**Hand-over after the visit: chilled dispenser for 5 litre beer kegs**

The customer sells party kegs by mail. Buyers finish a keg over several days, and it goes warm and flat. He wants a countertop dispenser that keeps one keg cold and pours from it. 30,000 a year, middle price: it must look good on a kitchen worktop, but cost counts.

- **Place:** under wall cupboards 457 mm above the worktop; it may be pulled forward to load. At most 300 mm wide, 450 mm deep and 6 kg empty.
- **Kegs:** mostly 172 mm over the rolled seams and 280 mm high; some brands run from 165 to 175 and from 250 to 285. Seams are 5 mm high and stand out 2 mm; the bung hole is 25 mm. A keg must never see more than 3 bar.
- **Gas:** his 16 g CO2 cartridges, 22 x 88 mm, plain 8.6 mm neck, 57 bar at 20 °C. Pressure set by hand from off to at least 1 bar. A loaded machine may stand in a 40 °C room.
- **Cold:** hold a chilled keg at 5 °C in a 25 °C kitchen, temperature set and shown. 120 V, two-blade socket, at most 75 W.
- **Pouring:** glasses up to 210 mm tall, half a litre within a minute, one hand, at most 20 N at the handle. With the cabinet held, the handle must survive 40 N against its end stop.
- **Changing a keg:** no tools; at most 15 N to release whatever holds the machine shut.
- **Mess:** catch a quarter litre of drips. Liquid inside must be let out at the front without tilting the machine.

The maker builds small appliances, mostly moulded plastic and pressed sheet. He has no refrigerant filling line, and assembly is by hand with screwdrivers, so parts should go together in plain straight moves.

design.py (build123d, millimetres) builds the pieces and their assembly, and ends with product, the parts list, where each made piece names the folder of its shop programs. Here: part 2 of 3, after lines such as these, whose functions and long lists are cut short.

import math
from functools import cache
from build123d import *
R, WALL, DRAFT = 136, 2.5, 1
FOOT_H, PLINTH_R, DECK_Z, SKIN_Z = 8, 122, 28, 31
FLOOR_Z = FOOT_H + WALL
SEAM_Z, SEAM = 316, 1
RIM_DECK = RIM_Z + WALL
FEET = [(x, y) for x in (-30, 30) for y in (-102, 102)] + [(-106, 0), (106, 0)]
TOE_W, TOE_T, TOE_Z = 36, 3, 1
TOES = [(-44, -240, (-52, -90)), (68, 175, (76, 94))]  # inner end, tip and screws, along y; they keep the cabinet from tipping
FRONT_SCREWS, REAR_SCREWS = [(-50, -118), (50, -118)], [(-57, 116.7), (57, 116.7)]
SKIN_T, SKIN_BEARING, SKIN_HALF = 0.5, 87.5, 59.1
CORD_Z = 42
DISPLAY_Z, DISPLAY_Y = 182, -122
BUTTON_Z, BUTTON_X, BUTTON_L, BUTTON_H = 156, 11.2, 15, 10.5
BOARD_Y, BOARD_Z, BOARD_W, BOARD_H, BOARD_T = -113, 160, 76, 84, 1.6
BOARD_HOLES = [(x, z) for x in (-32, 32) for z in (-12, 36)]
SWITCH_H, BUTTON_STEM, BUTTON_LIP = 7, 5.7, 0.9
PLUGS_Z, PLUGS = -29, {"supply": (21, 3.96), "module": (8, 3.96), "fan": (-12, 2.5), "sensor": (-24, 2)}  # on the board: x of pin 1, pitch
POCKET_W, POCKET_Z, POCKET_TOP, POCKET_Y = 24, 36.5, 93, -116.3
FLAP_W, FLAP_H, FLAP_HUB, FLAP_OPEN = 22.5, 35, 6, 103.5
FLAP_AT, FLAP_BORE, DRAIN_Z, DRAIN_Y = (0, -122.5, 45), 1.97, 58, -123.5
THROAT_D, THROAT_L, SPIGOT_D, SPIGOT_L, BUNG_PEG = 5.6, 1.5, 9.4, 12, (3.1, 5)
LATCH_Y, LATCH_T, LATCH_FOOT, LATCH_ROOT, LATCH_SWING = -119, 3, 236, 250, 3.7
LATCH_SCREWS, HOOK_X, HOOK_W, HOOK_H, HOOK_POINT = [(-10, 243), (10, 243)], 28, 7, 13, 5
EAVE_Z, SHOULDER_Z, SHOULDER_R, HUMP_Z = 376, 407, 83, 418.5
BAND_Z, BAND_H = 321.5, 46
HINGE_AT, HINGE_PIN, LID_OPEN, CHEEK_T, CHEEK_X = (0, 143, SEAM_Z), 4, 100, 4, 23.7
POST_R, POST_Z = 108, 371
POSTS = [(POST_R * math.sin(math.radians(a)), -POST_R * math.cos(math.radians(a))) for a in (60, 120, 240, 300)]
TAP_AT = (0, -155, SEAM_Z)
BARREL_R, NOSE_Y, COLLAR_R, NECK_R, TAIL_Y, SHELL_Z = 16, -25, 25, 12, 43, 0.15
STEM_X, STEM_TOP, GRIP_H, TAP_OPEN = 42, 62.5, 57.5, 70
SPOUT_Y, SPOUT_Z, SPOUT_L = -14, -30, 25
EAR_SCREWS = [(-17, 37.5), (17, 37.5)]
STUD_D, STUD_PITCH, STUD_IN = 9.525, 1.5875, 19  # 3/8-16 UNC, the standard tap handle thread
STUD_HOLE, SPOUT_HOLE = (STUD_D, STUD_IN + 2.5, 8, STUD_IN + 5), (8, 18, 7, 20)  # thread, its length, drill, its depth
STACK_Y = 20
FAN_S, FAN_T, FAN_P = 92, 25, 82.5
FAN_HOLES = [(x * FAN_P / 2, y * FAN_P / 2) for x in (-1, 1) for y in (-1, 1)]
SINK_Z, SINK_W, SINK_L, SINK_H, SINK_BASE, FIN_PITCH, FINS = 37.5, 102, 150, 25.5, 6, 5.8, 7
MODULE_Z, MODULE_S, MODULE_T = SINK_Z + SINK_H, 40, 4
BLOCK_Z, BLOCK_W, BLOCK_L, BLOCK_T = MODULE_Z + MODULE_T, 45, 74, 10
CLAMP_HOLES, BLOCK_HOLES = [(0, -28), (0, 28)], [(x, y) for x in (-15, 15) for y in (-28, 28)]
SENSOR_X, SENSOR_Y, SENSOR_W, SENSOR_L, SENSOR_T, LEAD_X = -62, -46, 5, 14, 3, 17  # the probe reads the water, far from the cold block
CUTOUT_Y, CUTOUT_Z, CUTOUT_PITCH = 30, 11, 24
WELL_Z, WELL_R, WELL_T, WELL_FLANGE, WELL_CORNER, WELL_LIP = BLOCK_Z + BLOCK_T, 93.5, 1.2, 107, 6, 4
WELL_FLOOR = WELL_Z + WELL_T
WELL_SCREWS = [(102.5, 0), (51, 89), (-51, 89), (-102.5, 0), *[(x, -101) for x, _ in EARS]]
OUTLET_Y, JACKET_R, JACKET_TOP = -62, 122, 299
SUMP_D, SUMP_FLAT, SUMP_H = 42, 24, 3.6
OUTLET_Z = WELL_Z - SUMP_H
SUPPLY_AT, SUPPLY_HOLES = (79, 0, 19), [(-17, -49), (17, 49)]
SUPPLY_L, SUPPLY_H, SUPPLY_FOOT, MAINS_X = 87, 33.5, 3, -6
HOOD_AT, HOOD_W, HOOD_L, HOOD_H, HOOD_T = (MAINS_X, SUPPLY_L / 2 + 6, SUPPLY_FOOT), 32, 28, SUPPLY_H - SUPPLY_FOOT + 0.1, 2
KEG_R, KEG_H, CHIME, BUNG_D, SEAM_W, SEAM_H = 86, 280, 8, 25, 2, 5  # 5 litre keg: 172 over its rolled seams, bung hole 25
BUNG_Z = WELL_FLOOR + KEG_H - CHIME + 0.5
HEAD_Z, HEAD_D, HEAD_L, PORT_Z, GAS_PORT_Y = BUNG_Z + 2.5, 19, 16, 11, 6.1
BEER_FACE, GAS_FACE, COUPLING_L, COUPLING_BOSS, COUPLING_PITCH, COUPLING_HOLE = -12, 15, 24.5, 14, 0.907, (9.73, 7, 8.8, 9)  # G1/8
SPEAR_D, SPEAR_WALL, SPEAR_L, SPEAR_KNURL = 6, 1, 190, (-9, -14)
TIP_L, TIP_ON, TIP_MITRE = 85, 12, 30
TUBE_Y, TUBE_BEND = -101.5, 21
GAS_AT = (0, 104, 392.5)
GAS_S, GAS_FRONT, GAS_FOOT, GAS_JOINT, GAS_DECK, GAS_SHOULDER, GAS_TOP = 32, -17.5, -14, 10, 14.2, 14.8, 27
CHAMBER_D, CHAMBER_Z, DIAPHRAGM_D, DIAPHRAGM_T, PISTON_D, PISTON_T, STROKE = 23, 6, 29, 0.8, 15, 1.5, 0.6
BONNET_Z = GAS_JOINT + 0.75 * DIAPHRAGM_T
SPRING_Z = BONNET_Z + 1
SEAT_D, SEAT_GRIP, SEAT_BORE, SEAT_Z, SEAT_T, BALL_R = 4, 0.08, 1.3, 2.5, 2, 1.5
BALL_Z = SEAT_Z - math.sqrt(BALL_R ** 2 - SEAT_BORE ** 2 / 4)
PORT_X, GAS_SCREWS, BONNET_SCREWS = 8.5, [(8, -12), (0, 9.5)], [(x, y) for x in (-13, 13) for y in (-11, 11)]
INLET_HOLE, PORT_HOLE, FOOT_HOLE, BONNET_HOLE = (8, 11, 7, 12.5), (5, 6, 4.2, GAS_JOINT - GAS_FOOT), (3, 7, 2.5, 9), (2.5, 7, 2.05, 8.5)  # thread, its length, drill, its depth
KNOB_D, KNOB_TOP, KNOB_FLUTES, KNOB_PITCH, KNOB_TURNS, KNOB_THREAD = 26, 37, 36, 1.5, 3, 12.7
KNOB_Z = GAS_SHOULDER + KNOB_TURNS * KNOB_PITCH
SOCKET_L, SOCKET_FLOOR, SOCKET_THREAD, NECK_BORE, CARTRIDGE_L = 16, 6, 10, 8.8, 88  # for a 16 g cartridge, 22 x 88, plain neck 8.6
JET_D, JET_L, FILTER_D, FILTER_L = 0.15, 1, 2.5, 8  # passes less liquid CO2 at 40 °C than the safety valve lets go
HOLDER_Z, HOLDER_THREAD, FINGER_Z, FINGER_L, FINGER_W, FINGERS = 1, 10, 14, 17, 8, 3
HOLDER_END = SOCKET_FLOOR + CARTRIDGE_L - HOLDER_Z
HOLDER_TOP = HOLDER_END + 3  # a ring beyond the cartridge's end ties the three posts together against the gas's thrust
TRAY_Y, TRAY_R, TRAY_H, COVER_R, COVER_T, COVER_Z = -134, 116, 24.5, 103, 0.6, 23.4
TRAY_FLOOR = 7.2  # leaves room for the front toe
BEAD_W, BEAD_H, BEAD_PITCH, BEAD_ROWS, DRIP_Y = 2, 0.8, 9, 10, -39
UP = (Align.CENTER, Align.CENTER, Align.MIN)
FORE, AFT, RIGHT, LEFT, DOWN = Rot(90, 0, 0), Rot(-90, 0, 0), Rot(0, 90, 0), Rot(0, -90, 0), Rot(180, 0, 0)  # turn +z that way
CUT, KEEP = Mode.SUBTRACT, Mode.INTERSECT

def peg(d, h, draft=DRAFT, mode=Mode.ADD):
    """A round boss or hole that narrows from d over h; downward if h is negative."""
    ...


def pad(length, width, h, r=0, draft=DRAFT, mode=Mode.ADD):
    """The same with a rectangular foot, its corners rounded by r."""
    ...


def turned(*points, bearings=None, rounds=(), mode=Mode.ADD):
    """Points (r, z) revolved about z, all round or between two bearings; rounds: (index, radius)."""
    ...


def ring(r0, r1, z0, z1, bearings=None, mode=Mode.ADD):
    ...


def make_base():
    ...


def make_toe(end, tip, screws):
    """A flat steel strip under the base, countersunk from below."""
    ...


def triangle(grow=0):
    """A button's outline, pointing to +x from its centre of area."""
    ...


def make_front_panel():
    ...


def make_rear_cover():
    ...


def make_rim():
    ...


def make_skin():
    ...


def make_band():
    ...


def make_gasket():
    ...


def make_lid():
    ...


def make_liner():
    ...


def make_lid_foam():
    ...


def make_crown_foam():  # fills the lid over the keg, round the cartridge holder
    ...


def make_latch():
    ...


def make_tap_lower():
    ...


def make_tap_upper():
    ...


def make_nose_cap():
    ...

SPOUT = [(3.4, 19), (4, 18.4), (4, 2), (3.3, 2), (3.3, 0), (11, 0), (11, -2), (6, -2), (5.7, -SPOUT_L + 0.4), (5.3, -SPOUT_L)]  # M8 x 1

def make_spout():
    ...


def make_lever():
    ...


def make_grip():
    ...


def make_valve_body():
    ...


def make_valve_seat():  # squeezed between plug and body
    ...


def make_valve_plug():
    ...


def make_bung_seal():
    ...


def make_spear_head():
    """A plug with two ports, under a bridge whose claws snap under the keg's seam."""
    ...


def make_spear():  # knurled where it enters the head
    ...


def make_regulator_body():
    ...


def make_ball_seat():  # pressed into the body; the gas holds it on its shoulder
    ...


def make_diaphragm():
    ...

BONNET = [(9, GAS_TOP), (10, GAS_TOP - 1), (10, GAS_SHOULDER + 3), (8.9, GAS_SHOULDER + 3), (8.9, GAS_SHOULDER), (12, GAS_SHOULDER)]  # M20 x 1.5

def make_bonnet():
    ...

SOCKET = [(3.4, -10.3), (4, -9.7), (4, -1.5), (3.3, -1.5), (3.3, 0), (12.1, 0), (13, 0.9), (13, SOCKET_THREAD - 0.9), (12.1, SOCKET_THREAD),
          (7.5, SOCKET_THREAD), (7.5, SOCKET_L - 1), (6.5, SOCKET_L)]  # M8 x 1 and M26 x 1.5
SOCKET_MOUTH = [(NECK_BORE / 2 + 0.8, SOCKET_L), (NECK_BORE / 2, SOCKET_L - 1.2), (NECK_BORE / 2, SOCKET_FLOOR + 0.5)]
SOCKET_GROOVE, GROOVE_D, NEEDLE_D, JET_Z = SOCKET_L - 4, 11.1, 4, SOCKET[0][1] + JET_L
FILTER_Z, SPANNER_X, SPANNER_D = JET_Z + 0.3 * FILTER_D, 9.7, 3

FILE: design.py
def make_socket():
    with BuildPart() as socket:
        turned((JET_D / 2, SOCKET[0][1]), *SOCKET, *SOCKET_MOUTH[:2], (NECK_BORE / 2, SOCKET_FLOOR), (NEEDLE_D / 2, SOCKET_FLOOR), (NEEDLE_D / 2, 0), (FILTER_D / 2, 0),
               (FILTER_D / 2, FILTER_Z), (JET_D / 2, JET_Z + 0.3 * JET_D))
        ring(4, GROOVE_D / 2, SOCKET_GROOVE - 1, SOCKET_GROOVE + 1, mode=CUT)
        with Locations(*[Pos(x, 0, SOCKET_THREAD) * DOWN for x in (-SPANNER_X, SPANNER_X)]):  # for a pin spanner
            turned((0, 0), (SPANNER_D / 2, 0), (SPANNER_D / 2, 4), (0, 4 + 0.3 * SPANNER_D), mode=CUT)
    return socket.part


NEEDLE = [(0.9, 9.3), (0.9, SOCKET_FLOOR), (NEEDLE_D / 2 + 0.015, SOCKET_FLOOR), (NEEDLE_D / 2 + 0.015, 0.8), (NEEDLE_D / 2 - 0.15, 0)]
NEEDLE_HEEL, NEEDLE_BEVEL = (-0.9, 0, 7), 50


def make_needle():  # the bevel cuts a flap that stays on the cartridge
    with BuildPart() as needle:
        turned((0.5, NEEDLE[0][1]), *NEEDLE, (0.5, 0))
        with Locations(Pos(*NEEDLE_HEEL) * Rot(0, -NEEDLE_BEVEL, 0)):
            Box(8, 4, 4, align=(Align.MIN, Align.CENTER, Align.MIN), mode=CUT)
    return needle.part


PISTON = [(0.4, BALL_Z + BALL_R), (0.4, CHAMBER_Z + 0.4), (1.6, GAS_JOINT - PISTON_T), (PISTON_D / 2, GAS_JOINT - PISTON_T), (PISTON_D / 2, GAS_JOINT - 0.3), (PISTON_D / 2 - 0.3, GAS_JOINT)]
PISTON_STUD = [(1.95, GAS_JOINT), (1.95, GAS_JOINT + 1.3), (2.5, GAS_JOINT + 1.3), (2.5, GAS_JOINT + 4.7), (2, GAS_JOINT + 5.2)]  # M5


def make_piston():  # clamped in the diaphragm's middle; its pin lifts the ball off the seat
    with BuildPart() as piston:
        turned((0, PISTON[0][1]), *PISTON, *PISTON_STUD, (0, PISTON_STUD[-1][1]))
    return piston.part


# Knob out: 4 N against the valve spring's 10 N, so it is shut even with no gas behind the ball. Three turns in: 49 N, 1.1 bar on 288 mm2, and 1.35 as the cartridge empties.
MAIN_SPRING = {"wire": 1.6, "outer": 13, "active_coils": 4.5, "free_length": 23.3, "fitted_length": KNOB_TOP - WALL - SPRING_Z}
VALVE_SPRING = {"wire": 0.6, "outer": 3.8, "active_coils": 7, "free_length": 10.4, "fitted_length": 8.35}


def coil(spring):
    with BuildPart() as tube:
        ring(spring["outer"] / 2 - spring["wire"], spring["outer"] / 2, 0, spring["fitted_length"])
    return tube.part


def make_main_spring():
    return coil(MAIN_SPRING)


def make_valve_spring():
    return coil(VALVE_SPRING)


def make_knob():
    collar = HUMP_Z - WALL - GAS_AT[2]  # stops under the lid when the gas is off
    with BuildPart() as knob:
        turned((10, KNOB_Z), (14.2, KNOB_Z), (14.1, collar), (KNOB_D / 2, collar), (KNOB_D / 2 - 0.25, KNOB_TOP), (0, KNOB_TOP), (0, KNOB_TOP - WALL),
               (9.15, KNOB_TOP - WALL), (9.18, KNOB_Z + KNOB_THREAD), (10, KNOB_Z + KNOB_THREAD), rounds=[(4, 1)])  # M20 x 1.5
        with Locations((0, 0, KNOB_TOP)):
            with PolarLocations(KNOB_D / 2 + 0.1, KNOB_FLUTES):
                peg(1.5, -10.5, mode=CUT)
    return knob.part


def holder_windows(mode=Mode.ADD):
    with Locations((0, 0, FINGER_Z)), PolarLocations(15, FINGERS):
        pad(10, FINGER_W + 5, HOLDER_END, draft=-0.6, mode=mode)


def holder_finger():
    """Snaps over the cartridge's shoulder; the three hold it with about 40 N, twice the grip of the neck's O-ring."""
    tip = FINGER_Z + FINGER_L
    with BuildPart() as finger:
        turned((12.05, FINGER_Z), (11.85, tip), (13.4, tip), (13.7, FINGER_Z))
        with BuildSketch(Plane.XZ):
            Polygon((12.3, tip - 7.8), (10.2, tip - 2.4), (10.2, tip - 1.7), (10.9, tip), (12.3, tip), align=None)
        extrude(amount=FINGER_W / 2, both=True)
        with Locations((12, 0, FINGER_Z)):
            pad(10, FINGER_W, FINGER_L, draft=0.6, mode=KEEP)
    return finger.part


def make_holder():
    end = HOLDER_END
    with BuildPart() as holder:
        turned((13, 0), (15.2, 0), (15, FINGER_Z + 1), (14.3, FINGER_Z + 5), (13.6, end - 5.4), (9, HOLDER_TOP), (6.9, HOLDER_TOP), (7, end - 2.15), (11.15, end - 6.3),
               (12.15, HOLDER_THREAD), (13, HOLDER_THREAD), rounds=[(4, 4)])  # M26 x 1.5; a finger through the open end pushes the spent cartridge out
        holder_windows(CUT)
        with PolarLocations(0, FINGERS):
            add(holder_finger())
        with Locations((0, 0, FINGER_Z)), PolarLocations(13.9, FINGERS, 180 / FINGERS):
            pad(2.2, 2, 54, draft=0.6)  # ribs to grip
    return holder.part


# ---- Cooling

def well_shape(inset, flange):
    """Points (r, z) and rounds of the well's face that lies so far inside its outer face."""
    r, z = WELL_R + WELL_T - inset, RIM_DECK + inset
    return [(0, WELL_Z + inset), (r, WELL_Z + inset), (r, z), (flange, z)], [(1, WELL_CORNER + WELL_T - inset), (2, WELL_LIP + inset)]


def sump(inset, mode=Mode.ADD):
    """The dimple that sinks the drain's nut below the floor."""
    with Locations((0, OUTLET_Y, WELL_Z + inset)):
        turned((0, -SUMP_H), (SUMP_FLAT / 2, -SUMP_H), (SUMP_D / 2, 0), (SUMP_D / 2 + 2, 0), (SUMP_D / 2 + 2, 0.5), (0, 0.5), rounds=[(1, 6 - inset), (2, 5 + inset)], mode=mode)


WELL_HOLES = [(x, STACK_Y + y, WELL_Z, 4.3) for x, y in BLOCK_HOLES] + [(0, OUTLET_Y, OUTLET_Z, 10.2)] + [(x, y, RIM_DECK, 3.4) for x, y in WELL_SCREWS]


def make_well():
    (outer, outer_rounds), (inner, inner_rounds) = well_shape(0, WELL_FLANGE), well_shape(WELL_T, WELL_FLANGE)
    with BuildPart() as well:
        turned(*outer, *inner[::-1], rounds=outer_rounds + [(7 - k, r) for k, r in inner_rounds])
        sump(0)
        sump(WELL_T, CUT)
        for *at, d in WELL_HOLES:
            with Locations(tuple(at)):
                peg(d, WELL_T, 0, CUT)
    return well.part


def make_jacket():
    bore = WELL_R + WELL_T + 0.2
    with BuildPart() as jacket:
        turned((0, MODULE_Z), (JACKET_R - 3, MODULE_Z), (JACKET_R, JACKET_TOP), (bore + 2.4, JACKET_TOP), (bore, WELL_Z), (0, WELL_Z), rounds=[(1, 6), (4, WELL_CORNER)])
        split(bisect_by=Plane(Pos(0, -107, JACKET_TOP) * Rot(-89.3, 0, 0)))
        with Locations((0, STACK_Y, WELL_Z)):
            pad(BLOCK_W + 1, BLOCK_L + 1, -BLOCK_T, mode=CUT)
            pad(MODULE_S + 0.6, MODULE_S + 0.6, MODULE_Z - WELL_Z, mode=CUT)  # locates the module
            with Locations(*CLAMP_HOLES):
                peg(8, MODULE_Z - WELL_Z, mode=CUT)
        with Locations((-LEAD_X, -32, MODULE_Z), (LEAD_X, -32, MODULE_Z)):
            pad(5, 66, MODULE_T - 0.8, mode=CUT)  # ways out for the leads
        with Locations((SENSOR_X, SENSOR_Y - 3, WELL_Z)):
            pad(SENSOR_W + 3, SENSOR_L + 8, -SENSOR_T, 1, mode=CUT)
            with Locations((0, -SENSOR_L / 2)):
                peg(6, MODULE_Z - WELL_Z, mode=CUT)
        sump(-0.3, CUT)
        with Locations((0, OUTLET_Y, MODULE_Z)):
            peg(21, 20, mode=CUT)
            with Locations((0, -25)):
                pad(16, 50, 3, 2, mode=CUT)
    return jacket.part


def make_cold_block():
    with BuildPart() as block:
        Box(BLOCK_W, BLOCK_L, BLOCK_T, align=UP)
        with Locations(*CLAMP_HOLES, *BLOCK_HOLES):
            peg(4, BLOCK_T, 0, CUT)  # M4
    return block.part


def sink_outline(stock=0):
    """The extruded section: the module's face on top, fins down, a channel for the screws in the middle."""
    root = SINK_H - SINK_BASE
    half = [p for x in (6.7 + k * FIN_PITCH for k in range(FINS)) for p in ((x - 1.1, root), (x - 0.7, 0), (x + 0.7, 0), (x + 1.1, root))]
    half += [(SINK_W / 2 - 4.5, root), (SINK_W / 2 - 4, 0), (SINK_W / 2, 0), (SINK_W / 2, SINK_H + stock)]
    return half + [(-x, z) for x, z in half[::-1]]

def make_heat_sink():
    with BuildPart() as sink:
        with BuildSketch(Plane.XZ):
            Polygon(*sink_outline(), align=None)
        extrude(amount=SINK_L / 2, both=True)
        with Locations(*CLAMP_HOLES):
            peg(6, SINK_H, 0, CUT)
        with Locations(*[Pos(-SINK_W / 2, CUTOUT_Y + y, CUTOUT_Z) * RIGHT for y in (-CUTOUT_PITCH / 2, CUTOUT_PITCH / 2)]):
            peg(3, 5, 0, CUT)  # M3
    return sink.part


def make_terminal_cover():
    """Roofs the mains terminals against drips, and keeps a loose core from the metal round it."""
    x, y = SUPPLY_HOLES[1]
    with BuildPart() as cover:
        with Locations((x - 2, y, SUPPLY_FOOT)):
            pad(14, 9.6, HOOD_T, 1)
        with Locations((x, y, SUPPLY_FOOT)):
            peg(3.4, HOOD_T, 0, CUT)
        with Locations(HOOD_AT):
            pad(HOOD_W, HOOD_L, HOOD_H + HOOD_T, 3)
            with Locations((0, -HOOD_T)):
                pad(HOOD_W - 2 * HOOD_T, HOOD_L, HOOD_H, 1, mode=CUT)
            with Locations((0, -15.4)):  # the roof laps over the supply's case
                pad(40, 20, HOOD_H, mode=CUT)
            with Locations((0, 13)):  # the cord enters in its sheath
                pad(7, 6, 20, mode=CUT)
    return cover.part


# ---- Drain, controls and tray

def make_flap():
    with BuildPart() as flap:
        with BuildSketch(Plane.YZ):
            Circle(FLAP_HUB)
            Polygon((-FLAP_HUB, 0), (1, 0), (-2, FLAP_H), (-FLAP_HUB, FLAP_H), align=None)
        extrude(amount=FLAP_W / 2, both=True)
        with BuildPart(mode=KEEP):
            with Locations(Pos(0, -FLAP_HUB, (FLAP_H - FLAP_HUB) / 2) * AFT):
                pad(FLAP_W, FLAP_H + FLAP_HUB + 0.2, 13, 2, 0.6)
        with BuildPart(mode=CUT):  # the chute
            with BuildSketch(Plane.YZ):
                Circle(FLAP_HUB - 2)
                Polygon((2 - FLAP_HUB, 0), (0, 2 - FLAP_HUB), (8, 1.8 - FLAP_HUB), (8, FLAP_H), (2 - FLAP_HUB, FLAP_H), align=None)
            extrude(amount=FLAP_W / 2, both=True)
            with Locations(Pos(0, 8, FLAP_H / 2) * FORE):
                pad(FLAP_W - 5, 2 * FLAP_H, 13, draft=0.6, mode=KEEP)
        with Locations(Pos(0, 2 - FLAP_HUB, DRAIN_Z - FLAP_AT[2]) * AFT):
            peg(*BUNG_PEG)  # carries the bung
            with Locations((0, -5)):
                pad(1.4, 3, DRAIN_Y - FLAP_AT[1] + FLAP_HUB - 2.02)  # stops on the nozzle
        with Locations(Pos(0, -FLAP_HUB, FLAP_H + 6.5) * AFT):
            peg(22, 6, -1, CUT)  # finger notch
        Cylinder(FLAP_BORE / 2, FLAP_W, rotation=(0, 90, 0), mode=CUT)
    return flap.part


BUNG_BEAD = DRAIN_Y + THROAT_L + 0.7 - (FLAP_AT[1] + 2 - FLAP_HUB)


def make_drain_bung():  # squeezed in the nozzle's throat; its bead snaps behind that and keeps the flap shut
    (d, deep), r = BUNG_PEG, THROAT_D / 2 + 0.3
    with BuildPart() as bung:
        turned((d / 2, 0), (r, 0), (r, BUNG_BEAD - 0.6), (r + 0.25, BUNG_BEAD - 0.2), (r + 0.25, BUNG_BEAD + 0.2), (r - 0.9, BUNG_BEAD + 2), (0, BUNG_BEAD + 2), (0, deep), (d / 2, deep))
    return bung.part


def make_button():
    with BuildPart() as button:
        with BuildSketch(Plane.XY.offset(1)):
            add(triangle())
        extrude(amount=4.3, taper=DRAFT)
        fillet(button.faces().sort_by(Axis.Z)[-1].edges(), 0.3)
        extrude(triangle(BUTTON_LIP), 1)  # keeps it behind the panel
        peg(5.8, -BUTTON_STEM)
        with Locations((0, 0, -BUTTON_STEM)):
            peg(3.47, 2, 0, CUT)
            peg(2.6, 9, mode=CUT)
    return button.part


def make_window():
    with BuildPart() as window:
        pad(35, 24, 1, 3, 0)
    return window.part

def make_board():
    with BuildPart() as board:
        with BuildSketch():
            RectangleRounded(BOARD_W, BOARD_H, 2)
            with Locations(*BOARD_HOLES):
                Circle(1.6, mode=CUT)
        extrude(amount=BOARD_T)
    return board.part


def tray_basin(grow):
    """The room for the drips, grown by so much, less the plinth."""
    with BuildPart() as basin:
        turned((0, TRAY_FLOOR - grow), (99.5 + grow, TRAY_FLOOR - grow), (100 + grow, TRAY_H + 2), (0, TRAY_H + 2), rounds=[(1, 2 + grow)])
        with Locations((0, -TRAY_Y, -1)):
            peg(2 * (PLINTH_R + 3.5 - grow), 30, mode=CUT)
    return basin.part


def finger_notches(mode=Mode.ADD):
    with Locations(*[Pos(side * (COVER_R + 0.5), -12, 0) * turn for side, turn in ((1, RIGHT), (-1, LEFT))]):
        pad(40, 34, 20, 13, 0, mode)


def make_tray():
    with BuildPart() as tray:
        with BuildSketch(Plane.XZ) as section:  # the flared skirt
            with BuildLine():
                ThreePointArc((TRAY_R, 0), (TRAY_R - 2.6, 13), (COVER_R + 3.5, TRAY_H))
                Polyline((COVER_R + 3.5, TRAY_H), (COVER_R + 0.3, TRAY_H), (COVER_R + 0.25, COVER_Z), (99, COVER_Z), (99, COVER_Z - 2.4), (COVER_R + 3.2, COVER_Z - 2.4))
                ThreePointArc((COVER_R + 3.2, COVER_Z - 2.4), (TRAY_R - 4.7, 12.3), (TRAY_R - 2.2, 0))
                Line((TRAY_R - 2.2, 0), (TRAY_R, 0))
            make_face()
            fillet(section.vertices().sort_by_distance((COVER_R + 3.5, TRAY_H, 0))[0], 3)
        revolve(axis=Axis.Z)
        finger_notches(CUT)
        with BuildPart():
            add(tray_basin(2.2))
            split(bisect_by=Plane.XY.offset(COVER_Z), keep=Keep.BOTTOM)
        with Locations((0, -TRAY_Y, -1)):
            peg(2 * (PLINTH_R + 0.8), 30, -0.6, CUT)
        add(tray_basin(0), mode=CUT)
    return tray.part


def beads():
    """(x, y, length) of the cover's beads: an outer and an inner field, parted in the middle and round the drip hole."""
    rows = []
    for y in (-k * BEAD_PITCH for k in range(BEAD_ROWS)):
        chord = lambda r, centre=0: math.sqrt(max(r * r - (y - centre) ** 2, 0))
        spans = [(max(chord(64), 4), chord(87))]
        if chord(55) > 20:
            spans.append((max(chord(17, DRIP_Y), 4), chord(55)))
        elif chord(55):
            rows.append((0, y, 48))
        rows += [(side * (a + b) / 2, y, round(b - a)) for a, b in spans for side in (-1, 1)]
    return rows


COVER_NOTCH, DRIP_D, DRIP_FLAT, DRIP_H = PLINTH_R + 1.5, 8, 10, 1.5


def cover_outline():
    with BuildSketch() as outline:
        Circle(COVER_R)
        with Locations((0, -TRAY_Y)):
            Circle(COVER_NOTCH, mode=CUT)
        fillet(outline.vertices().filter_by(lambda v: 1 < v.Y < COVER_R), 3)
    return outline.sketch


def make_tray_cover():
    with BuildPart() as cover:
        extrude(cover_outline(), COVER_T)
        for z, mode in ((0, Mode.ADD), (COVER_T, CUT)):
            with BuildSketch(Plane.XY.offset(z)):
                for x, y, length in beads():
                    with Locations((x, y)):
                        SlotOverall(length + 2 * BEAD_H, BEAD_W + 2 * BEAD_H)
            extrude(amount=-BEAD_H, taper=45, mode=mode)
            with Locations((0, DRIP_Y, z)):
                peg(DRIP_FLAT + 2 * DRIP_H, -DRIP_H, 45, mode)
        with Locations((0, DRIP_Y, 0)):
            peg(DRIP_D, -DRIP_H, 0, CUT)
    return cover.part


# ---- Bought parts

def screw(d, length, head_d, head_h, point=0.8):
    with BuildPart() as part:
        turned((0, -length), (d * (0.5 - point / 2), -length), (d / 2, point * d - length), (d / 2, 0), (head_d / 2, 0), (head_d / 2, head_h), (0, head_h), rounds=[(5, head_h / 2)])
    return part.part


def lathed(*points):
    with BuildPart() as part:
        turned(*points)
    return part.part


def sleeve(bore, outside, length):
    return lathed((bore / 2, 0), (outside / 2, 0), (outside / 2, length), (bore / 2, length))


def o_ring(bore, cord):
    with BuildPart() as part:
        Torus((bore + cord) / 2, cord / 2)
    return part.part


def hose(bore, outside, points, bend):
    with BuildPart() as part:
        with BuildLine() as path:
            FilletPolyline(*points, radius=bend) if bend else Line(*points)
        with BuildSketch(Plane(path.line @ 0, z_dir=path.line % 0)):
            Circle(outside / 2)
            Circle(bore / 2, mode=CUT)
        sweep()
    return part.part


def make_fan_frame():
    with BuildPart() as frame:
        with BuildSketch(Plane.XY, Plane.XY.offset(FAN_T - 4)):
            RectangleRounded(FAN_S, FAN_S, 4)
        extrude(amount=4)
        peg(FAN_S - 0.4, FAN_T, 0)
        peg(88.2, FAN_T, 0, CUT)
        peg(37, 3, 0)
        with PolarLocations(31, 4):
            Box(28, 4.2, 3, align=UP)
        with Locations(*FAN_HOLES):
            peg(4.3, FAN_T, 0, CUT)
    return frame.part


def make_fan_rotor():
    with BuildPart() as rotor:
        with Locations((0, 0, 3.4)):
            peg(37, FAN_T - 3.9, 0)
        with PolarLocations(29, 7):
            with Locations((0, 0, 14)):
                Box(25, 24, 1.2, rotation=(45, 0, 0))
    return rotor.part


def make_module():
    with BuildPart() as module:
        Box(MODULE_S, MODULE_S, MODULE_T, align=UP)
    return module.part


def make_supply():
    with BuildPart() as supply:
        Box(52, 109, SUPPLY_FOOT, align=UP)
        Box(52, SUPPLY_L, SUPPLY_H, align=UP)
        with Locations((-MAINS_X, -49), (MAINS_X, 49)):
            Box(24, 11, 14, align=UP)  # screw terminals
        with Locations(*SUPPLY_HOLES):
            peg(3.4, SUPPLY_FOOT, 0, CUT)
    return supply.part


def make_cutout():
    with BuildPart() as cutout:
        with BuildSketch():
            SlotOverall(32, 8)
            Circle(8.5)
            with GridLocations(CUTOUT_PITCH, 0, 2, 1):
                Circle(1.7, mode=CUT)
        extrude(amount=0.7)
        peg(15, 11, 0)
        with GridLocations(12, 0, 2, 1):
            Box(0.8, 6.3, 20, align=UP)
    return cutout.part


def make_switch_body():
    with BuildPart() as body:
        Box(6, 6, 3.5, align=UP)
        Box(9, 5.2, 0.3, align=UP)
        with Locations((0, 0, 3.5)):
            peg(3.7, -1.3, 0, CUT)
    return body.part


def make_bushing():
    with BuildPart() as bushing:
        turned((0, -9.9), (5.45, -9.9), (6.85, -2.5), (6.25, -2.5), (6.25, 0), (0, 0))
        Box(20, 11.2, 30, mode=KEEP)
        pad(15.7, 13.8, 6.6, 6, 0)
        with Locations((0, 0, -10)):
            pad(7.2, 3.8, 17, 1.8, 0, CUT)
    return bushing.part


def make_plug_body():
    with BuildPart() as body:
        pad(23, 14, 20, 4.2, 8)
        pad(12, 7.6, 35, 3.4, 2)
    return body.part


def make_plug_blades():
    with BuildPart() as blades:
        for x, wide in ((-6.35, 7.94), (6.35, 6.35)):
            with Locations((x, 0)):
                pad(1.52, wide, -16.7, draft=0)
    return blades.part


def make_drain_elbow():
    with BuildPart() as elbow:
        turned((0, DRAIN_Z - OUTLET_Z - 5), (4.8, DRAIN_Z - OUTLET_Z - 5), (4.8, -4), (9, -4), (9, -1.2), (5, -1.2), (5, 4.4), (0, 4.4))
        with Locations((0, 0, DRAIN_Z - OUTLET_Z)):
            with Locations(FORE):
                peg(9, 20, 0)
                peg(5.6, 20, 0, CUT)
            with Locations((0, 0, -2.9)):
                peg(6, 30, 0, CUT)
    return elbow.part


def hexagon(flats, h):
    with BuildSketch() as section:
        RegularPolygon(flats / 2, 6, major_radius=False)
    extrude(section.sketch, h)


def make_nut(d, flats, h):
    with BuildPart() as nut:
        hexagon(flats, h)
        peg(d, h, 0, CUT)
    return nut.part


def make_gas_barb():
    with BuildPart() as barb:
        hexagon(8, 4)
        turned((0, -4), (2.5, -4), (2.5, 0), (3.5, 4), (3.5, 12.5), (0, 12.5))
        turned((0, -4), (1, -4), (1, 10.5), (0, 10.5), mode=CUT)
        with Locations(Pos(0, 0, 9.5) * AFT):
            turned((0, 2), (1.4, 2), (1.4, 8), (1.7, 8), (1.2, 12), (0, 12))
            peg(1.8, 12, 0, CUT)
    return barb.part


def push_in(tube, deep, bore):
    r, high = COUPLING_HOLE[0] / 2, COUPLING_L
    with BuildPart() as fitting:
        hexagon(14, 4.5)
        turned((0, -5.5), (r, -5.5), (r, 0), (6.9, 0), (6.9, high - 2.5), (tube / 2 + 1, high - 2.5), (tube / 2 + 1, high - 1.2), (tube / 2 + 2, high - 1.2), (tube / 2 + 2, high), (0, high))
        turned((0, -5.5), (bore / 2, -5.5), (bore / 2, high - deep), (tube / 2 - 0.1, high - deep), (tube / 2 - 0.1, high), (0, high), mode=CUT)
    return fitting.part


def make_safety_valve():
    with BuildPart() as valve:
        hexagon(8, 5)
        turned((0, -4.5), (2.5, -4.5), (2.5, 0), (3.9, 0), (3.9, 17), (1, 17), (1, 20), (3, 20), (3, 22), (0, 22))  # a pull on its knob vents the regulator
        turned((0, -4.5), (1.25, -4.5), (1.25, 3), (0, 3), mode=CUT)
        with Locations((0, 0, 8)):
            Cylinder(1.25, 8, rotation=(90, 0, 0), mode=CUT)
    return valve.part


def make_spear_tip():  # bends aside in a shorter keg; cut on the slant, so that the floor can't shut it
    with BuildPart() as tip:
        ring(2.5, 4, -TIP_L - 5, 0)
        split(bisect_by=Plane(Pos(0, 0, 2 - TIP_L) * Rot(0, -TIP_MITRE, 0)))
    return tip.part


def make_sensor():
    with BuildPart() as sensor:
        Box(SENSOR_W, SENSOR_L, SENSOR_T, align=UP)
    return sensor.part


def make_keg():
    top, wall = KEG_H - CHIME + 0.5, KEG_R - SEAM_W
    return lathed((0, CHIME), (wall - 1, CHIME), (wall - 1, 0), (KEG_R, 0), (KEG_R, SEAM_H), (wall, SEAM_H), (wall, KEG_H - SEAM_H), (KEG_R, KEG_H - SEAM_H), (KEG_R, KEG_H), (wall - 1, KEG_H),
                  (wall - 1, top), (BUNG_D / 2, top), (BUNG_D / 2, top - 5), (BUNG_D / 2 + 1, top - 5), (BUNG_D / 2 + 1, top - 1), (wall - 1, top - 1), (wall - 1, CHIME + 1), (0, CHIME + 1))


def make_cartridge():
    with BuildPart() as cartridge:
        turned((0, 0), (4.3, 0), (4.3, 12), (11, 26), (11, CARTRIDGE_L), (0, CARTRIDGE_L), rounds=[(1, 0.5), (3, 12), (4, 10.5)])
        peg(1.9, 6, 0, CUT)  # pierced
    return cartridge.part


PIN_GRIP = 61


def make_hinge_pin():
    r = HINGE_PIN / 2
    return lathed((0, -1), (3, -1), (3, 0), (r, 0), (r, PIN_GRIP), (1.6, PIN_GRIP), (1.6, PIN_GRIP + 0.64), (r, PIN_GRIP + 0.64), (r, PIN_GRIP + 2), (0, PIN_GRIP + 2))


def make_e_clip():
    with BuildPart() as clip:
        ring(1.6, 3.5, 0, 0.6)
        with Locations((0, -3, 0)):
            Box(2.7, 6, 2, mode=CUT)
    return clip.part


def make_ball():
    with BuildPart() as ball:
        Sphere(BALL_R)
    return ball.part


if __name__ == "__main__":
    tap, gas, stack = Pos(*TAP_AT), Pos(*GAS_AT), Pos(0, STACK_Y)
    inlet = gas * Pos(0, GAS_FRONT) * FORE
    board = Pos(0, BOARD_Y + BOARD_T, BOARD_Z) * FORE
    keys = [board * Pos(side * BUTTON_X, BUTTON_Z - BOARD_Z, BOARD_T) * Rot(0, 0, 90 - side * 90) for side in (-1, 1)]
    sides = [Rot(0, 0, bearing - 90) for bearing in (-SKIN_BEARING, SKIN_BEARING)]
    fan = stack * Pos(0, 0, FLOOR_Z + FAN_T) * DOWN
    cutout = stack * Pos(-SINK_W / 2, CUTOUT_Y, SINK_Z + CUTOUT_Z) * LEFT * Rot(0, 0, 90)
    clamps = [stack * Pos(x, y, MODULE_Z - SINK_BASE) * DOWN for x, y in CLAMP_HOLES]
    seats = [stack * Pos(x, y, WELL_FLOOR) for x, y in BLOCK_HOLES]
    plug = Pos(-70, 230, 7) * FORE
    hinge = Pos(-PIN_GRIP / 2, *HINGE_AT[1:]) * RIGHT
    beer_z = HEAD_Z + PORT_Z
    beer_way = [(0, BEER_FACE - 6.5, beer_z), (0, TUBE_Y, beer_z), (0, TUBE_Y, SEAM_Z), (0, TAP_AT[1] + 11, SEAM_Z)]
    supply, spigot = Pos(*SUPPLY_AT), POCKET_Y + 2.5
    case_screw, small_screw = screw(3.5, 13, 6.6, 2.9), screw(2.9, 9.5, 5.5, 2.4)
    ear_screw = lathed((0, -12), (1.5, -8.4), (1.5, -1.5), (3, 0), (0, 0))
    fan_screw, well_screw, clamp_screw = screw(5.5, 9.5, 10.4, 4.5), screw(4, 10, 7.6, 2.2, 0.12), screw(4, 20, 7, 4, 0.12)
    cutout_screw, gas_screw, bonnet_screw = screw(3, 5, 5.6, 2.4, 0.12), screw(3, 8, 5.6, 2.4, 0.12), screw(2.5, 10, 5, 2.1, 0.12)
    foot, bush = lathed((0, 0), (10, 0), (8.4, -FOOT_H), (0, -FOOT_H)), lathed((2.1, -5), (2.95, -5), (2.95, 0), (4.5, 0), (4.5, 1.5), (2.1, 1.5))
    skin, band, foam, button, switch = make_skin(), make_band(), make_lid_foam(), make_button(), make_switch_body()

    assembly = Compound(children=[
        Location() * make_base(),  # Base-1
        *[Pos(x, y, FOOT_H) * foot for x, y in FEET],  # Foot
        Pos(0, 0, TOE_Z) * make_toe(*TOES[0]),  # Front toe-1
        Pos(0, 0, TOE_Z) * make_toe(*TOES[1]),  # Rear toe-1
        *[Pos(0, y, TOE_Z + 0.1) * DOWN * ear_screw for toe in TOES for y in toe[2]],  # Toe screw
        *[Pos(x, toe[1] - math.copysign(5, toe[1]), 0) * lathed((0, 0), (5, 0), (5, TOE_Z), (0, TOE_Z)) for toe in TOES for x in (-11, 11)],  # Toe pad
        Location() * make_front_panel(),  # Front panel-1
        Location() * make_rear_cover(),  # Rear cover-1
        Location() * make_rim(),  # Rim-1
        *[Pos(0, 0, SKIN_Z + 0.1) * side * skin for side in sides],  # Skin
        *[Pos(x, y, DECK_Z) * DOWN * case_screw for x, y in FRONT_SCREWS + REAR_SCREWS],  # Base screw
        *[Pos(x, y, RIM_DECK) * case_screw for x, y in FRONT_SCREWS + REAR_SCREWS],  # Rim screw
        Pos(0, 0, RIM_DECK) * make_gasket(),  # Gasket-1
        Location() * make_latch(),  # Latch-1
        *[Pos(x, LATCH_Y + LATCH_T, z) * AFT * small_screw for x, z in LATCH_SCREWS],  # Latch screw
        Pos(0, DISPLAY_Y, DISPLAY_Z) * AFT * make_window(),  # Window-1
        board * make_board(),  # Control board-1
        *[board * Pos(x, z) * DOWN * small_screw for x, z in BOARD_HOLES],  # Board screw
        *[place * switch for place in keys],  # Switch
        *[place * lathed((0, 2.7), (1.75, 2.7), (1.75, SWITCH_H), (0, SWITCH_H)) for place in keys],  # Switch plunger
        *[place * Pos(0, 0, SWITCH_H + BUTTON_STEM - 2) * button for place in keys],  # Button
        Pos(*FLAP_AT) * make_flap(),  # Drain flap-1
        Pos(-14, *FLAP_AT[1:]) * RIGHT * lathed((0, 0), (1, 0), (1, 28), (0, 28)),  # Flap pin-1
        Pos(0, FLAP_AT[1] + 2 - FLAP_HUB, DRAIN_Z) * AFT * make_drain_bung(),  # Drain bung-1
        Location() * make_well(),  # Well-1
        *[Pos(x, y, RIM_DECK + WELL_T) * small_screw for x, y in WELL_SCREWS],  # Flange screw
        Location() * make_jacket(),  # Jacket-1
        Pos(0, OUTLET_Y, OUTLET_Z) * make_drain_elbow(),  # Drain elbow-1
        Pos(0, OUTLET_Y, OUTLET_Z - 1.35) * sleeve(10, 18, 1.5),  # Drain washer-1
        Pos(0, OUTLET_Y, OUTLET_Z + WELL_T) * make_nut(10, 14, 3),  # Drain nut-1
        Location() * hose(8, 11, [(0, OUTLET_Y - 8, DRAIN_Z), (0, spigot, DRAIN_Z)], 0),  # Drain hose-1
        *[Pos(0, y, DRAIN_Z) * AFT * sleeve(10.8, 12, 5) for y in (OUTLET_Y - 17, spigot + 2.5)],  # Drain clip
        stack * Pos(0, 0, BLOCK_Z) * make_cold_block(),  # Cold block-1
        *[place * Pos(0, 0, -0.15) * sleeve(4.3, 5.6, 1.3) for place in seats],  # Sealing washer
        *[place * sleeve(5.6, 7.5, 1) for place in seats],  # Washer ring
        *[place * Pos(0, 0, 1) * well_screw for place in seats],  # Well screw
        Pos(SENSOR_X, SENSOR_Y, WELL_Z - SENSOR_T) * make_sensor(),  # Sensor-1
        stack * Pos(0, 0, MODULE_Z) * make_module(),  # Peltier module-1
        stack * Pos(0, 0, SINK_Z) * make_heat_sink(),  # Heat sink-1
        *[place * bush for place in clamps],  # Insulating bush
        *[place * Pos(0, 0, 1.5) * sleeve(4.3, 9, 0.5) for place in clamps],  # Wave washer
        *[place * Pos(0, 0, 2) * clamp_screw for place in clamps],  # Clamp screw
        cutout * make_cutout(),  # Thermal cut-out-1

        *[cutout * Pos(x, 0, 0.7) * cutout_screw for x in (-CUTOUT_PITCH / 2, CUTOUT_PITCH / 2)],  # Cut-out screw
        fan * make_fan_frame(),  # Fan-1
        fan * make_fan_rotor(),  # Fan rotor-1
        *[stack * Pos(x, y, FOOT_H) * DOWN * fan_screw for x, y in FAN_HOLES],  # Fan screw
        supply * make_supply(),  # Power supply-1
        supply * Pos(*SUPPLY_HOLES[0], SUPPLY_FOOT) * small_screw,  # Supply screw-1
        supply * make_terminal_cover(),  # Terminal cover-1
        supply * Pos(*SUPPLY_HOLES[1], SUPPLY_FOOT + HOOD_T) * screw(2.9, 13, 5.5, 2.4),  # Cover screw-1
        Pos(0, R - 0.3, CORD_Z) * AFT * make_bushing(),  # Strain relief-1
        plug * make_plug_body(),  # Mains plug-1
        plug * make_plug_blades(),  # Plug blades-1
        tap * make_tap_lower(),  # Lower tap shell-1
        *[tap * Pos(x, y, -0.25) * ear_screw for x, y in EAR_SCREWS],  # Lower tap screw
        tap * Pos(0, NOSE_Y - 0.1) * FORE * make_nose_cap(),  # Nose cap-1
        tap * make_valve_body(),  # Valve body-1
        tap * make_valve_seat(),  # Valve seat-1
        tap * make_valve_plug(),  # Valve plug-1
        tap * Pos(0, SPOUT_Y, SPOUT_Z) * make_spout(),  # Spout-1
        tap * make_lever(),  # Lever-1
        tap * Pos(STEM_X, 0, STEM_TOP - STUD_IN) * lathed((0, 0), (STUD_D / 2, 0), (STUD_D / 2, 2 * STUD_IN), (0, 2 * STUD_IN)),  # Grip stud-1
        tap * Pos(STEM_X, 0, STEM_TOP) * make_grip(),  # Grip-1
        Pos(0, 0, WELL_FLOOR) * make_keg(),  # Keg-1
        Pos(0, 0, BUNG_Z) * make_bung_seal(),  # Bung seal-1
        Pos(0, 0, HEAD_Z) * make_spear_head(),  # Spear head-1
        Pos(0, 0, HEAD_Z - 1) * make_spear(),  # Spear-1
        Pos(0, 0, HEAD_Z - 1 - SPEAR_L + TIP_ON) * make_spear_tip(),  # Spear tip-1
        Pos(0, BEER_FACE, beer_z) * FORE * push_in(8, 18, 4.5),  # Beer coupling-1
        Pos(0, GAS_FACE, beer_z) * AFT * push_in(4, 13, 2.5),  # Gas coupling-1
        Location() * hose(5, 8, beer_way, TUBE_BEND),  # Beer tube-1
        Pos(0, TAP_AT[1] + 14, SEAM_Z) * AFT * sleeve(7.8, 9, 4),  # Tube clip-1
        Location() * make_lid(),  # Lid-1
        *[Pos(0, 0, BAND_Z) * side * band for side in sides],  # Band
        Location() * make_liner(),  # Liner-1
        *[Rot(0, 0, turn) * foam for turn in (0, 180)],  # Lid foam
        Location() * make_crown_foam(),  # Crown foam-1
        *[Pos(x, y, POST_Z - WALL) * DOWN * case_screw for x, y in POSTS],  # Liner screw
        tap * make_tap_upper(),  # Upper tap shell-1
        *[tap * Pos(x, y, 0.25) * DOWN * ear_screw for x, y in EAR_SCREWS],  # Upper tap screw
        hinge * make_hinge_pin(),  # Hinge pin-1
        hinge * Pos(0, 0, PIN_GRIP + 0.02) * make_e_clip(),  # Hinge clip-1
        gas * make_regulator_body(),  # Regulator body-1

        *[gas * Pos(x, y, GAS_FOOT - WALL) * DOWN * gas_screw for x, y in GAS_SCREWS],  # Regulator screw
        gas * Pos(-PORT_X, 0, GAS_FOOT) * DOWN * make_gas_barb(),  # Gas barb-1
        gas * Pos(PORT_X, 0, GAS_FOOT) * DOWN * make_safety_valve(),  # Safety valve-1
        gas * Pos(0, 0, GAS_FOOT) * DOWN * lathed((0, 0), (2.5, 0), (2.5, -6), (0, -6)),  # Valve screw-1
        gas * Pos(0, 0, GAS_FOOT + 6) * make_valve_spring(),  # Valve spring-1
        gas * Pos(0, 0, BALL_Z) * make_ball(),  # Valve ball-1
        gas * Pos(0, 0, SEAT_Z) * make_ball_seat(),  # Ball seat-1
        gas * make_piston(),  # Piston-1
        gas * Pos(0, 0, (GAS_JOINT + BONNET_Z - DIAPHRAGM_T) / 2) * make_diaphragm(),  # Diaphragm-1
        gas * Pos(0, 0, BONNET_Z) * sleeve(5.3, 15, 1),  # Diaphragm washer-1
        gas * Pos(0, 0, SPRING_Z) * make_nut(5, 8, 2.5),  # Diaphragm nut-1
        gas * make_bonnet(),  # Bonnet-1
        *[gas * Pos(x, y, GAS_DECK) * bonnet_screw for x, y in BONNET_SCREWS],  # Bonnet screw
        gas * Pos(0, 0, SPRING_Z) * make_main_spring(),  # Main spring-1
        gas * make_knob(),  # Gas knob-1
        inlet * make_socket(),  # Cartridge socket-1
        inlet * Pos(0, 0, FILTER_Z) * lathed((0, 0), (FILTER_D / 2 + 0.01, 0), (FILTER_D / 2 + 0.01, FILTER_L), (0, FILTER_L)),  # Gas filter-1
        inlet * make_needle(),  # Needle-1
        inlet * Pos(0, 0, SOCKET_GROOVE) * o_ring(8, 1.5),  # Neck O-ring-1
        inlet * Pos(0, 0, SOCKET_FLOOR) * make_cartridge(),  # Cartridge-1
        inlet * Pos(0, 0, HOLDER_Z) * make_holder(),  # Cartridge holder-1
        Pos(0, TRAY_Y) * make_tray(),  # Drip tray-1
        Pos(0, TRAY_Y, COVER_Z) * make_tray_cover(),  # Tray cover-1
    ])

    def made(name, material, finish, **more):
        return {name: {"folder": name.lower().replace(" ", "_"), "material": material, "finish": finish, **more}}

    def unit(name, material, finish, grams, **more):
        return {"bought": name, "material": material, "finish": finish, "grams": grams, **more}

    def thread(male, d, pitch, start, end):
        return {"male": male, "d": d, "pitch": pitch, "from": start, "to": end}

    def copies(name, count):
        return [f"{name}-{k + 1}" for k in range(count)]

    def put(names, way=None, travel=30, **more):
        names = [names] if isinstance(names, str) else names
        return {"put": [n if n[-1].isdigit() or n[0] == "@" else n + "-1" for n in names], **({"from": way, "travel": travel} if way else {}), **more}

    def wire(d, colour, *points):
        ways = [Vector(b) - Vector(a) for a, b in zip([points[0], *points], [*points[1:], points[-1]])]
        return {"d": d, "finish": colour + " plastic", "through": [["frame", p, way.normalized()] for p, way in zip(points, ways)]}

    def lead(plug, pin, d, *points):
        """From a pin of one of the board's plugs, down behind the front panel, and on through the points."""
        x = PLUGS[plug][0] + pin * PLUGS[plug][1]
        return wire(d, ("red", "black")[pin], (x, BOARD_Y, BOARD_Z + PLUGS_Z), (x, BOARD_Y - 3, 120), (x, BOARD_Y + 3, 102), (x + math.copysign(6, x), BOARD_Y + 3, 68), *points)

    X, Y, Z, NX, NY, NZ = [1, 0, 0], [0, 1, 0], [0, 0, 1], [-1, 0, 0], [0, -1, 0], [0, 0, -1]
    black, steel = "#1c1c1e plastic", "stainless steel"
    fan_name, switch_name = "axial fan 92 x 92 x 25, 12 V, 87 m3/h", "tactile switch 6 x 6 x 7, surface mount, 1.6 N"
    seal_name = "bonded seal M4, 4.3 x 7.5 x 1, stainless steel with EPDM"
    plug_name = "moulded two-blade plug NEMA 1-15P, 125 V 10 A"
    coupling_thread = [thread(True, COUPLING_HOLE[0], COUPLING_PITCH, [0, 0, 0], [0, 0, -5.5])]
    gx, gy, gz = GAS_AT

    product = {
        "name": "Mini keg dispenser",
        "yearly": 30000,
        "pieces": {
            **made("Base", "ABS V0", black), **made("Front panel", "ABS V0", black), **made("Rear cover", "ABS V0", black), **made("Rim", "ABS", black),
            **made("Skin", "stainless steel 430", steel), **made("Band", "stainless steel 430", steel, flexible=True),
            **made("Lid", "ABS", black), **made("Liner", "ABS", black), **made("Lid foam", "foam", "white foam"), **made("Crown foam", "foam", "white foam"), **made("Gasket", "foam", "black foam"),
            **made("Latch", "ABS", "chrome"), **made("Window", "PC", "#2a1a18 plastic"), **made("Button", "ABS", "chrome"), **made("Control board", "FR4", "green"),
            **made("Drain flap", "ABS", "chrome"), **made("Drain bung", "rubber EPDM", "black rubber"), **made("Terminal cover", "ABS V0", black),
            **made("Well", "aluminium 3003-H14", "aluminium"), **made("Jacket", "foam", "white foam"),
            **made("Cold block", "aluminium 6063-T6", "aluminium", threads=[thread(False, 4, 0.7, [x, y, 0], [x, y, BLOCK_T]) for x, y in CLAMP_HOLES + BLOCK_HOLES]),
            **made("Heat sink", "aluminium 6063-T6", "aluminium"),
            **made("Lower tap shell", "zinc", "chrome"), **made("Upper tap shell", "ABS", "chrome"), **made("Nose cap", "ABS", "chrome"),
            **made("Valve body", "PP", "white plastic", threads=[thread(False, 8, 1, [0, SPOUT_Y, SPOUT_Z + WALL], [0, SPOUT_Y, SPOUT_Z + WALL + SPOUT_HOLE[1]])]),
            **made("Valve seat", "silicone", "white rubber"), **made("Valve plug", "acetal (POM)", "white plastic"),
            **made("Spout", "stainless steel 303", "chrome", threads=[thread(True, 8, 1, [0, 0, 2], [0, 0, SPOUT[0][1]])]),
            **made("Lever", "zinc", "chrome"), **made("Grip", "bakelite", "black plastic"),
            **made("Bung seal", "silicone", "black rubber"), **made("Spear", "stainless steel 304", steel),
            **made("Spear head", "acetal (POM)", "white plastic", threads=[
                thread(False, COUPLING_HOLE[0], COUPLING_PITCH, [0, y, PORT_Z], [0, y - math.copysign(COUPLING_HOLE[1], y), PORT_Z]) for y in (BEER_FACE, GAS_FACE)]),
            **made("Regulator body", "brass CW617N", "brass", threads=[thread(False, 8, 1, [0, GAS_FRONT, 0], [0, GAS_FRONT + INLET_HOLE[1], 0])]),
            **made("Bonnet", "zinc", "zinc", threads=[thread(True, 20, KNOB_PITCH, [0, 0, BONNET[2][1]], [0, 0, GAS_TOP])]),
            **made("Diaphragm", "rubber NBR", "black rubber"), **made("Ball seat", "PTFE", "white plastic"),
            **made("Cartridge socket", "brass CW617N", "brass", threads=[thread(True, 8, 1, [0, 0, -1.5], [0, 0, SOCKET[0][1]]), thread(True, 26, 1.5, [0, 0, 0], [0, 0, SOCKET_THREAD])]),
            **made("Needle", "stainless steel 420", steel), **made("Piston", "brass CW617N", "brass", threads=[thread(True, 5, 0.8, [0, 0, PISTON_STUD[2][1]], [0, 0, PISTON_STUD[-1][1]])]),
            **made("Main spring", "spring steel", "zinc steel"), **made("Valve spring", "stainless steel 304", steel),
            **made("Gas knob", "ABS", black, threads=[thread(False, 20, KNOB_PITCH, [0, 0, KNOB_Z], [0, 0, KNOB_Z + KNOB_THREAD])]),
            **made("Cartridge holder", "PA6-GF30", "black plastic", threads=[thread(False, 26, 1.5, [0, 0, 0], [0, 0, HOLDER_THREAD])]),
            **made("Drip tray", "ABS", black), **made("Tray cover", "stainless steel 304", steel),
            **made("Front toe", "stainless steel 304", steel), **made("Rear toe", "stainless steel 304", steel),
            "Toe screw": {"bought": "WOOD 3x12", "material": steel}, "Toe pad": unit("self-adhesive rubber pad 10 x 1", "rubber EPDM", "black rubber", 0.1),
            **{name + " screw": {"bought": "TAPPING 3.5x13"} for name in ("Base", "Rim", "Liner")},
            **{name + " screw": {"bought": "TAPPING 2.9x9.5"} for name in ("Latch", "Board", "Flange", "Supply")},
            **{name + " tap screw": {"bought": "WOOD 3x12", "material": steel} for name in ("Lower", "Upper")},
            "Fan screw": {"bought": "TAPPING 5.5x9.5"}, "Cut-out screw": {"bought": "ISO7045 M3x5"}, "Regulator screw": {"bought": "ISO7045 M3x8"},
            "Cover screw": {"bought": "TAPPING 2.9x13"}, "Bonnet screw": {"bought": "ISO7045 M2.5x10"}, "Diaphragm nut": {"bought": "ISO4035 M5"},
            "Diaphragm washer": unit("large or penny washer ISO7093 M5, 15 x 1, zinc steel", "zinc steel", "zinc steel", 1.2),
            "Well screw": {"bought": "ISO7380 M4x10", "material": steel, "finish": steel}, "Clamp screw": {"bought": "ISO4762 M4x20", "material": steel, "finish": steel},
            "Valve screw": {"bought": "ISO4026 M5x6", "material": steel}, "Wave washer": {"bought": "DIN137 M4"}, "Foot": {"bought": "FOOT 20x8"},
            "Hinge pin": unit("headed pin 4 x 63 with a groove for an E-clip", steel, steel, 6.4), "Hinge clip": {"bought": "DIN6799 3.2"},
            "Flap pin": unit("grooved pin ISO 8740 2 x 28", steel, steel, 0.7),
            "Neck O-ring": {"bought": "ORING 8x1.5", "material": "TPU"},  # polyurethane, 90 Shore A, bears liquid CO2
            "Valve ball": {"bought": "BALL 3", "material": steel},
            "Gas filter": unit("sintered polyethylene filter 2.5 x 8, porous, 40 micron", "HDPE", "white plastic", 0.02),
            "Safety valve": unit("safety valve M5, bore 2.5, opens at 2 bar", "brass", "brass", 6, threads=[thread(True, 5, 0.8, [0, 0, 0], [0, 0, -4.5])]),
            "Beer coupling": unit("self-sealing push-in fitting G1/8, 8 mm tube, food grade, 10 bar", "pom", "grey plastic", 5, threads=coupling_thread),
            "Gas coupling": unit("push-in fitting G1/8, 4 mm tube, food grade, 10 bar", "pom", "grey plastic", 5, threads=coupling_thread),
            "Grip stud": unit("stud 3/8-16 UNC x 1 1/2", steel, steel, 17, threads=[thread(True, STUD_D, STUD_PITCH, [0, 0, 0], [0, 0, 2 * STUD_IN])]),
            "Sealing washer": unit(seal_name, "rubber EPDM", "black rubber", 0.02), "Washer ring": unit(seal_name, steel, steel, 0.15),
            "Drain washer": unit("rubber washer 10 x 18 x 1.5, EPDM", "rubber EPDM", "black rubber", 0.3),
            "Insulating bush": unit("nylon shoulder washer M4", "PA6", "white plastic", 0.2),
            "Drain elbow": unit("bulkhead elbow M10x1, hose 8 mm", "PP", "white plastic", 3, threads=[thread(True, 10, 1, [0, 0, 0], [0, 0, 4.4])]),
            "Drain nut": unit("thin panel nut M10x1, hexagon 14, 3 thick, nylon", "PA6", "white plastic", 0.4, threads=[thread(False, 10, 1, [0, 0, 0], [0, 0, 3])]),
            "Gas barb": unit("swivelling elbow hose barb M5, hose 2.5 mm, brass", "brass", "brass", 5, threads=[thread(True, 5, 0.8, [0, 0, 0], [0, 0, -4])]),
            "Drain hose": unit("silicone hose 8 x 11", "silicone", "white rubber", 2.3, tube=11),
            "Beer tube": unit("polyurethane tube 5 x 8, food grade, 8 bar, least bend radius 20", "TPU", "white rubber", 6, tube=8),
            "Spear tip": unit("silicone hose 5 x 8, food grade", "silicone", "white rubber", 3, tube=8),
            "Drain clip": unit("spring hose clip 11", steel, steel, 0.8), "Tube clip": unit("ear hose clip 8", steel, steel, 0.5),
            "Keg": unit("5 litre keg 172 x 280", "tinplate", "aluminium", 550),
            "Cartridge": unit("CO2 cartridge 16 g, plain neck", "zinc steel", "zinc steel", 58),
            "Peltier module": unit("Peltier module TEC1-12705, 40 x 40 x 4, 12 V 50 W", "ceramic", "white", 24),
            "Sensor": unit("NTC surface probe 10k, 14 x 5 x 3", steel, steel, 1),
            "Thermal cut-out": unit("snap-action thermal cut-out with flange, opens at 70 C, 10 A", "phenolic", "black plastic", 6),
            "Fan": unit(fan_name, "pbt, glass-filled", "black plastic", 50), "Fan rotor": unit(fan_name, "pbt, glass-filled", "dark grey plastic", 34),
            "Power supply": unit("encapsulated class II power supply with fuse, 120 V to 12 V 5 A 60 W, 109 x 52 x 33.5", "PC V0", "black plastic", 300),
            "Switch": unit(switch_name, "pa6", "black plastic", 0.25), "Switch plunger": unit(switch_name, "pom", "grey plastic", 0.06),
            "Strain relief": unit("strain relief bushing, hole 12.7 x 11.4, flat cord 7.2 x 3.8", "pa6", "black plastic", 2),
            "Mains plug": unit(plug_name, "pvc", "black plastic", 7), "Plug blades": unit(plug_name, "brass", "brass", 3.5),
        },
        "bodies": {
            "frame": [],
            "lever": ["Lever-1", "Valve plug-1", "Grip stud-1", "Grip-1"],
            "lid": ["Lid-1", "Liner-1", *copies("Band", 2), *copies("Lid foam", 2), "Crown foam-1", *copies("Liner screw", 4), "Upper tap shell-1", *copies("Upper tap screw", 2),
                    "Regulator body-1", *copies("Regulator screw", 2), "Gas barb-1", "Safety valve-1", "Valve screw-1", "Valve spring-1", "Ball seat-1", "Diaphragm-1", "Bonnet-1",
                    *copies("Bonnet screw", 4), "Main spring-1", "Cartridge socket-1", "Gas filter-1", "Needle-1", "Neck O-ring-1"],
            "holder": ["Cartridge holder-1", "Cartridge-1"],
            "knob": ["Gas knob-1"], "piston": ["Piston-1", "Diaphragm washer-1", "Diaphragm nut-1"], "ball": ["Valve ball-1"],
            "flap": ["Drain flap-1", "Flap pin-1", "Drain bung-1"], "rotor": ["Fan rotor-1"],
            "colder": ["Button-1", "Switch plunger-1"], "warmer": ["Button-2", "Switch plunger-2"],
            "tray": ["Drip tray-1", "Tray cover-1"],
        },
